Data-centre technicians run fibre patch cords above the racks in open-topped channels, nominally 4 x 4 inches. They need a hinged cover that keeps dust, tools and hands off the fibre. A technician must open it with one hand, lay in cords with both, and shut it while the network runs. It must be able to open to either side.

Each cover closes 220 mm of channel and butts against the next. It is yellow, to mark single-mode fibre, and must stay yellow where scratched or cut. It must need no earth bond.

The channel is fixed. It is 128.3 mm over its walls, and each wall ends in a level ledge. A J-shaped rim, 12.4 mm high and 9.6 mm wide, rises from the ledge and curls back outward. Its hanging lip is 3.3 mm thick, with a round end centred 4.9 mm above the ledge; the J's back is an arc about that centre. The lips measure 123.3 mm over their outer faces. Rims vary by 0.3 mm, and each wall gives 1 mm under 3 to 10 N.

| Need | Target or limit |
|---|---|
| Yearly volume | 100,000 covers |
| Factory cost | under US$1.50 |
| Height above ledges, shut | 22 mm at most |
| Overhang past either wall, shut | 6 mm at most |
| Mass | 150 g at most |
| Fitting | by hand from one end, up to 150 N, no tools |
| Opening or shutting | up to 35 N |
| Swing | at least 90°; stays open unaided from 30° |
| Pull on hinged edge, any angle | stays on at 200 N |
| Sideways push, shut | stays latched at 30 N |
| 2 kg tool laid along the middle | sinks 2 mm at most |
| Surroundings | indoors, up to 50 °C |
| Fire and raceway standards | UL 94 V-0; UL 2024 |

# The design

**What the cover has to do on two rims**

The channel offers two identical J rims and nothing else to hold on to. One edge of the cover must turn on its rim and stay there under 200 N. The other must let go at 35 N or less. The hinge must also carry the cover's weight from 30° upward. These three needs shape the section.

**1. One piece, with the channel's lip as the hinge pin**

A separate hinge with pins and knuckles adds pieces, cross-holes and assembly, which the US$1.50 aim cannot easily carry. A soft hinge strip needs a second material and would not hold the cover open. I let the cover grip the rim itself. The lip's round end has a 1.65 mm radius, and the J's back is an arc of 7.95 mm radius about the same centre. A clip that bears on both can turn with nearly constant grip while it stays on the arc.

**2. A friction clip on one edge and a latch on the other**

Two equal friction clips would make the cover symmetrical. But each must spread about 2 mm to pass its rim, and I estimate 80 N for that, well over the 35 N limit for shutting. So only the hinge edge gets a spring clip. The other edge gets a hook with sloped faces. As both rims are alike, turning the cover round changes the opening side.

**3. Rigid PVC, coloured through**

- Steel 1 mm thick, about 150 mm wide when unfolded, weighs 150 × 1 × 220 × 0.00785 = 259 g. That is over the limit, and steel needs an earth bond.
- Aluminium could meet the mass but also needs the bond.
- Polycarbonate blends are tougher but cost more per kilogram, for no need in the brief.
- Rigid, impact-modified PVC insulates, is available to V-0, and springs enough for clips. Pigment right through keeps cut ends yellow.

**4. Extrusion, so every feature runs the full length**

A moulding would need slides to free the hooks. If it were drawn lengthwise instead, 1° of draft over 220 mm would change the clip by 3.8 mm, four times its preload. Extrusion gives one constant section and needs no draft. In return it asks for an even main wall, rounded tips and filleted roots, with no holes or cross features.

**5. A 2.4 mm web, between sag and mass**

Take the 2 kg tool as 20 N spread along the cover, a span of 124 mm and a modulus of 2,800 MPa.

- Second moment: 220 × 2.4³ / 12 = 253 mm⁴.
- Sag: 20 × 124³ / (48 × 2,800 × 253) = 1.1 mm.
- At 1.8 mm thick the sag would be 2.7 mm, which fails.
- At 3 mm the main wall would add about 27 g and take the cover to 157 g, which also fails.

The same 2.4 mm wall turns down through shoulders of 9.6 mm outer radius into both hooks. The section is about 421 mm², so the mass is 421 × 220 × 0.0014 = 130 g.

**6. The hinge hook and its short toe**

The hook leans in 4°, so that it bears on the lip's round end, where the axis is. Its toe is 2.4 mm thick and reaches 2 mm under the lip. The mouth between toe and spring flange is 7.6 mm, so a 9.6 mm rim must spread it by 2.0 mm. A toe 1 mm longer would raise the spread to about 3 mm, and the strain by about half.

**7. A thin spring flange that holds the cover open**

At 30° the centre of mass is about 47 mm sideways from the axis. The moment is 1.28 N × 47 mm = 60 N·mm. Friction on the J's back acts at 7.95 mm, so at a coefficient of 0.3 the flange must press with 60 / 7.95 / 0.3 = 25 N.

The flange is S-shaped. It tapers from 1.4 mm at the web to 1.0 mm over its first 5 mm, and its bow stands 0.9 mm into the rim's space when free. The hook takes part of that. If the flange takes 0.5 mm, a rigidly rooted leg 11.2 mm long and 1.2 mm thick on average presses with about 95 N. The real root turns a little, so the force is lower, but with rim and clip at nominal size there is margin for relaxation.

Snapping on bends the flange by about 1.2 mm and the hook by 0.8 mm. A rigid root would put the flange at 1.5 × 1.4 × 1.2 / 11.2² = 2.0% strain. The taper and the turning of the web reduce this; I estimate 1.2%, to be tested. A flange 3 mm longer would strain less but, with its bow at the same height on the J, would lift the cover to 22.7 mm, over the height limit. The flange's tip curls away from the hook and leads the rim in.

**8. A latch that slides both ways**

The latch nose has a 45° lead-in below for shutting and a 45° ramp above for opening. Drawn centred on the channel, it reaches 1.75 mm under the lip, and its ramp clears the lip's round end by 0.16 mm. A finger rib 2 mm thick stands 4.4 mm out from the hook. Lifting it bows the web, while the ramp leans the channel wall inward.

The preload should splay the hinge hook and shift the cover about 0.3 mm toward the latch, which leaves the nose 1.45 mm to clear. A nose 0.5 mm longer would have 1.95 mm to clear, and beside a stiff fitting, where the wall hardly leans, opening could take 40 N or more. That is over the 35 N limit. The force falls at least in proportion, to about 40 × 1.45 / 1.95 = 30 N. The longer nose's ramp would also overlap the lip's round end by 0.2 mm.

**9. A guide leg against sideways push**

A push across the cover can slide the nose out from under its lip. A thin leg under the web meets the J's back after 1.0 mm of travel, while 0.7 mm of nose is still engaged. With a straight drop of 6 mm instead of 8 mm, it would meet the J only after 2.0 mm, when the nose is already out. The gap between nose and guide tip is 10.0 mm, so the 9.6 mm rim passes freely. A rim 0.3 mm larger, in a gap 0.3 mm tighter, would rub by about 0.2 mm.

With the longer nose, and the leg set back as far, I estimate a hold of 37 N. The nearer leg lets the hinge wall lean 0.5 mm less before the nose slips, which costs at most 0.5 × 10 = 5 N and leaves 32 N.

**Making it**

1. Blend the PVC with stabiliser, impact modifier and yellow pigment.
2. Extrude, size under vacuum and cool in water. Hold the clip gaps to about 0.3 mm; the rest can be looser.
3. Saw to 1,829 mm (6 ft) stock lengths.
4. Cross-cut each length on a router into eight covers, in passes of 5 mm so that the thin legs do not chatter. Eight covers use 1,760 mm, leaving 69 mm for cuts and ends. A year needs 12,500 lengths.
5. Check a slice of the section and try a sample on a master channel.

There are no bought parts.

**Fitting it on site**

1. Choose the hinge side.
2. Press the spring clip onto that rim, starting at one end.
3. Swing the cover up and lay in the cords.
4. Swing it down and press the latch edge until it clicks.

To remove the cover, peel the clip off from one end. A screwdriver helps.

**Check against the brief**

- **Volume:** met for extrusion; 12,500 lengths are 22.9 km, or about 127 hours at 3 m a minute. Cross-cutting takes four passes a cut and is still to be timed.
- **Cost:** not costed. One piece, one common plastic and no assembly serve it, but compound, extrusion and cutting must be priced before the die is ordered.
- **Height:** met, 19.7 mm.
- **Overhang:** met, 4.6 mm when centred and about 5 mm when seated.
- **Mass:** met, 130 g.
- **Fitting force:** to be tested; estimated at 80 N, or 130 N on a large rim. Pressing the whole length at once takes far more.
- **Opening and shutting:** to be tested; estimated at 4 to 9 N, and up to 22 N on a tight rim. Beside a stiff fitting, opening could take 30 N or more, so the limit is still at risk there.
- **Swing:** staying open from 30° is missed; the 90° swing is to be tested. At 90° the hook clears the ledge by 0.5 mm. On the way, near 24°, its heel reaches 5.1 mm below the axis, but the ledge is only 4.9 mm below, so the cover must rise 0.2 mm in its clip. Staying open fails with a wide clip on a small rim, and is otherwise to be tested. Past about 80° the weight lies beyond the axis and leans the cover open.
- **Pull on the hinged edge:** to be tested.
- **Sideways push:** not shown; estimated to hold 32 N with slippery rims, only 2 N over the limit and at nominal sizes. A small rim and a wide gap between nose and guide leg, each 0.3 mm out, leave about 0.7 − 0.6 = 0.1 mm of nose engaged. The leg's place and stiffness, and the tolerance on that gap, must be worked out again before the die is cut, and the hold then tested.
- **Tool load:** met at room temperature, 1.1 mm for a short, spread load; to be tested at 50 °C, where PVC is softer. A load left for weeks will creep further.
- **50 °C:** to be tested, mainly for loss of grip.
- **Standards:** V-0 compound specified, and its rating must hold at 1 mm, the thickness of the legs; UL 2024 to be tested.
- **Keeping things out, and one-handed use:** the web spans both rims, which bars tools and hands. Dust at the butt joints and opening with one hand are to be tried.

**Weak spots**

- PVC relaxes. A small rim and a wide clip, each 0.3 mm out, leave only 0.3 mm of the 0.9 mm preload. That is at most 95 / 3 = 32 N when new, and once a quarter of it has relaxed the cover drops from 30°. That misses the need. Before the die is ordered, the flange needs more preload on a longer, softer leg. Its length, thickness and preload have to be worked out together, within the limits of 22 mm height, 150 N fitting and 200 N pull, and its grip tested after ageing at 50 °C.
- The latch relies on walls that lean. Beside a stiff fitting, opening could take 30 N or more, which leaves little below the 35 N limit. It must be tried beside such a fitting before release.
- The shape of the rim's crown is not given. A fuller crown could push the shutting force past 70 N. A real channel must be measured before the die is cut.

The model does not yet include the longer, softer flange or the reworked guide leg named above; it still has both as described here.

design.py (build123d, millimetres) builds the pieces and their assembly, and ends with product, the parts list, where each made piece names the folder of its shop programs. Its other words: order: each copy with the way it comes from, and how far; show: about six seconds of the product at work; part_of: the larger machine; limbs: a latch, tab or flap that bends as part of its piece; yearly: how many are made in a year; spec: the ratings, loads, sizes and flows of such a product; tools: tool points with their payload.

FILE: design.py
"""Snap-on hinged cover for a 4 x 4 in fibre raceway channel: one extruded PVC profile."""

import math

from build123d import *


LENGTH = 220  # a short cut length of the profile
HEIGHT = 19.7
WALL = 2.4
SHOULDER_R = 9.6
ROOT_R = 0.7  # fillets at the roots of the rib, the latch toe and the inner legs

# The hooks mate with the maker's own 4 x 4 channel, 128.3 over its walls. Each wall steps in by a ledge, on which
# the hook stands at z = 0. From the ledge rises the rim, a J 12.4 high, with a lip 3.3 thick hanging on its outer side.
# The lip's round end is the hinge axis, and the back of the J is an arc about that axis
RIM_SPAN = 123.3  # over both lips
RIM_WIDTH = 9.6  # from the lip's face to the back of the J
LIP_Z = 4.9  # centre of the lip's end
RIM_PLAY = 0.6  # the hooks' inner span is so much wider

# Hinge hook
HINGE_LEAN = 4  # degrees inward, so that it bears on the lip's end alone and the shut cover stays down
HINGE_TOE = 2  # reach under the lip
HINGE_HEEL_R = 3

# Latch hook: its toe has a 45 degree ramp above, to let go, and a 45 degree lead-in below, to shut
LATCH_TOE = 2.3  # from the hook's inner face to the nose's corner; short, to land outside the J's crown and open easily
LATCH_LEAD = 2.4  # width of the lead-in
LATCH_HEEL_R = 5
NOSE_R = 0.6
FOOT_R = 1

# Finger rib on the latch hook
RIB_REACH = 4.4
RIB_THICK = 2
RIB_Z = 7.5

# Inner legs, by their centre lines
LEG_ROOT = 1.4  # they taper from here over their drop, which spreads the strain
LEG_THICK = 1
LEG_R = 5
FLANGE_PRELOAD = 0.9  # the spring flange at the hinge is drawn free, so far into the back of the J
FLANGE_DROP = 5
FLANGE_BOW = 38  # degrees toward the hook
FLANGE_CURL = 75  # degrees away from it, the lead-in
GUIDE_INSET = 13.1  # guide leg at the latch: the rim passes freely between its tip and the nose
GUIDE_DROP = 8  # long, to meet the back of the J too steeply to climb it
GUIDE_FLARE = 20

# Degrees that the clips give on the channel's rims
FLANGE_GIVE = 6  # flange and hinge hook together open their mouth from 7.6 to past the rim's width
HOOK_GIVE = 4
LATCH_GIVE = 8  # seated, the nose lies up to 1.5 under the lip; this bow of the web alone draws it clear

INSIDE = (RIM_SPAN + RIM_PLAY) / 2
SIDE = INSIDE + WALL
UNDER = HEIGHT - WALL
HOOK_Y = SIDE - WALL / 2  # centre line of the main wall
WEB_Z = HEIGHT - WALL / 2
TOE_Z = WALL / 2
SHOULDER_Z = HEIGHT - SHOULDER_R
LEAN = math.tan(math.radians(HINGE_LEAN))
LIP_Y = INSIDE - (SHOULDER_Z - LIP_Z) * LEAN  # where the hinge hook bears on its lip
BELLY = 2 * LEG_R * (1 - math.cos(math.radians(FLANGE_BOW))) + LEG_THICK / 2
FLANGE_Y = LIP_Y - RIM_WIDTH + FLANGE_PRELOAD - BELLY
GUIDE_Y = -SIDE + GUIDE_INSET
NOSE_Y = -INSIDE + LATCH_TOE
FOOT_Y = NOSE_Y - LATCH_LEAD
FOOT_Z = FOOT_R * (1 - math.sqrt(2))  # once rounded, the foot stands at z = 0
NOSE_Z = FOOT_Z + LATCH_LEAD


def leg(y, drop, *bends):
    """A round-tipped leg that tapers down from the web at y, then curves through each bend."""
    with BuildSketch() as strip:
        with BuildLine():
            edge = Line((y, WEB_Z), (y, UNDER - drop))
            for angle in bends:
                edge = JernArc(edge @ 1, edge % 1, LEG_R, angle)
            offset(amount=LEG_THICK / 2)
        make_face()
        with Locations((y, UNDER)):
            Polygon((-LEG_ROOT / 2, 0), (-LEG_THICK / 2, -drop), (LEG_THICK / 2, -drop), (LEG_ROOT / 2, 0), align=None)
    return strip.sketch


def latch_toe():
    """The latch hook below its rib: heel, foot, lead-in, nose and ramp."""
    corners = {(-SIDE, FOOT_Z + FOOT_Y + SIDE): LATCH_HEEL_R, (FOOT_Y, FOOT_Z): FOOT_R,
               (NOSE_Y, NOSE_Z): NOSE_R, (-INSIDE, NOSE_Z + LATCH_TOE): ROOT_R}
    with BuildSketch() as toe:
        Polygon((-SIDE, RIB_Z), *corners, (-INSIDE, RIB_Z), align=None)
        for corner, radius in corners.items():
            fillet(vertices().sort_by_distance(corner)[0], radius)
    return toe.sketch


def make_cover():
    with BuildPart() as cover:
        with BuildSketch(Plane.YZ):
            # Latch hook, web and hinge hook: one even wall
            with BuildLine():
                Polyline((-HOOK_Y, RIB_Z), (-HOOK_Y, WEB_Z), (HOOK_Y + (WEB_Z - SHOULDER_Z) * LEAN, WEB_Z),
                         (HOOK_Y - (SHOULDER_Z - TOE_Z) * LEAN, TOE_Z), (LIP_Y - HINGE_TOE + WALL / 2, TOE_Z))
                fillet(vertices().group_by(Axis.Y)[-1], SHOULDER_R - WALL / 2)
                fillet(vertices().sort_by_distance((SIDE, 0))[0], HINGE_HEEL_R - WALL / 2)
                offset(amount=WALL / 2)
            make_face()
            add(latch_toe())
            # Finger rib
            with Locations((-SIDE - RIB_REACH, RIB_Z)):
                SlotOverall(RIB_REACH + RIB_THICK, RIB_THICK, align=(Align.MIN, Align.CENTER))
            rib_corners = vertices().filter_by_position(Axis.Y, RIB_Z - RIB_THICK / 2 - ROOT_R, RIB_Z + RIB_THICK / 2 + ROOT_R)
            fillet(rib_corners.filter_by_position(Axis.X, -SIDE - ROOT_R, -HOOK_Y), ROOT_R)
            # Spring flange and guide leg
            add(leg(FLANGE_Y, FLANGE_DROP, FLANGE_BOW, -FLANGE_BOW - FLANGE_CURL))
            add(leg(GUIDE_Y, GUIDE_DROP, GUIDE_FLARE))
            web_corners = vertices().filter_by_position(Axis.Y, UNDER - ROOT_R, WEB_Z)
            fillet(web_corners.sort_by(Axis.X)[1:-1], ROOT_R)
        extrude(amount=LENGTH / 2, both=True)
    return cover.part


# The cover swings 0 to 90 degrees about the lip, held by the spring flange's friction and stopped by the ledge.
# The channel is sold separately, so that hinge is no joint here
product = {
    "name": "Hinged cover for a 4 x 4 fibre raceway",
    "yearly": 100000,
    "part_of": "fibre raceway",
    "pieces": {"Cover": {"folder": "cover", "material": "PVC", "finish": "#fdd92e plastic"}},  # rigid, UL 94 V-0
    "limbs": [
        # The hinge edge is pressed on from one end, with about 80 N and 1.2% of strain
        {"name": "flange", "of": "Cover-1", "at": [0, FLANGE_Y, UNDER], "axis": [-1, 0, 0], "range": [0, FLANGE_GIVE],
         "box": [[-LENGTH, FLANGE_Y - LEG_R, 0], [LENGTH, FLANGE_Y + LEG_R, UNDER - ROOT_R]]},
        {"name": "hook", "of": "Cover-1", "at": [0, SIDE - SHOULDER_R, WEB_Z], "axis": [1, 0, 0], "range": [0, HOOK_GIVE],
         "box": [[-LENGTH, SIDE - SHOULDER_R, -WALL], [LENGTH, SIDE + WALL, HEIGHT + WALL]]},
        {"name": "latch", "of": "Cover-1", "at": [0, 0, WEB_Z], "axis": [-1, 0, 0], "range": [0, LATCH_GIVE],
         "box": [[-LENGTH, -2 * SIDE, -WALL], [LENGTH, 0, HEIGHT + WALL]]},
    ],
    "order": [{"put": ["Cover-1"]}],
    "show": [
        {"move": {"flange": FLANGE_GIVE, "hook": HOOK_GIVE}, "seconds": 1.5},
        {"move": {"flange": FLANGE_GIVE / 2, "hook": HOOK_GIVE / 2}, "seconds": 0.5},
        {"move": {"latch": LATCH_GIVE / 3}, "seconds": 1.5},
        {"move": {"latch": 0}, "seconds": 0.5},
        {"move": {"latch": LATCH_GIVE / 3}, "seconds": 1},
        {"move": {"latch": 0, "flange": 0, "hook": 0}, "seconds": 1},
    ],
    "spec": {
        "size": [LENGTH, 2 * SIDE + RIB_REACH, HEIGHT],
        "grams": 130,
        # It is fitted and opened by hand; to take it right off, a screwdriver levers the hinge clip from one end
        "swap": {"pull": [0, 0, 1], "grip": "Cover-1", "release": "latch", "tools": True},
    },
}

if __name__ == "__main__":
    cover = make_cover()
    assembly = Compound(children=[
        Location((0, 0, 0)) * cover,  # Cover-1
    ])
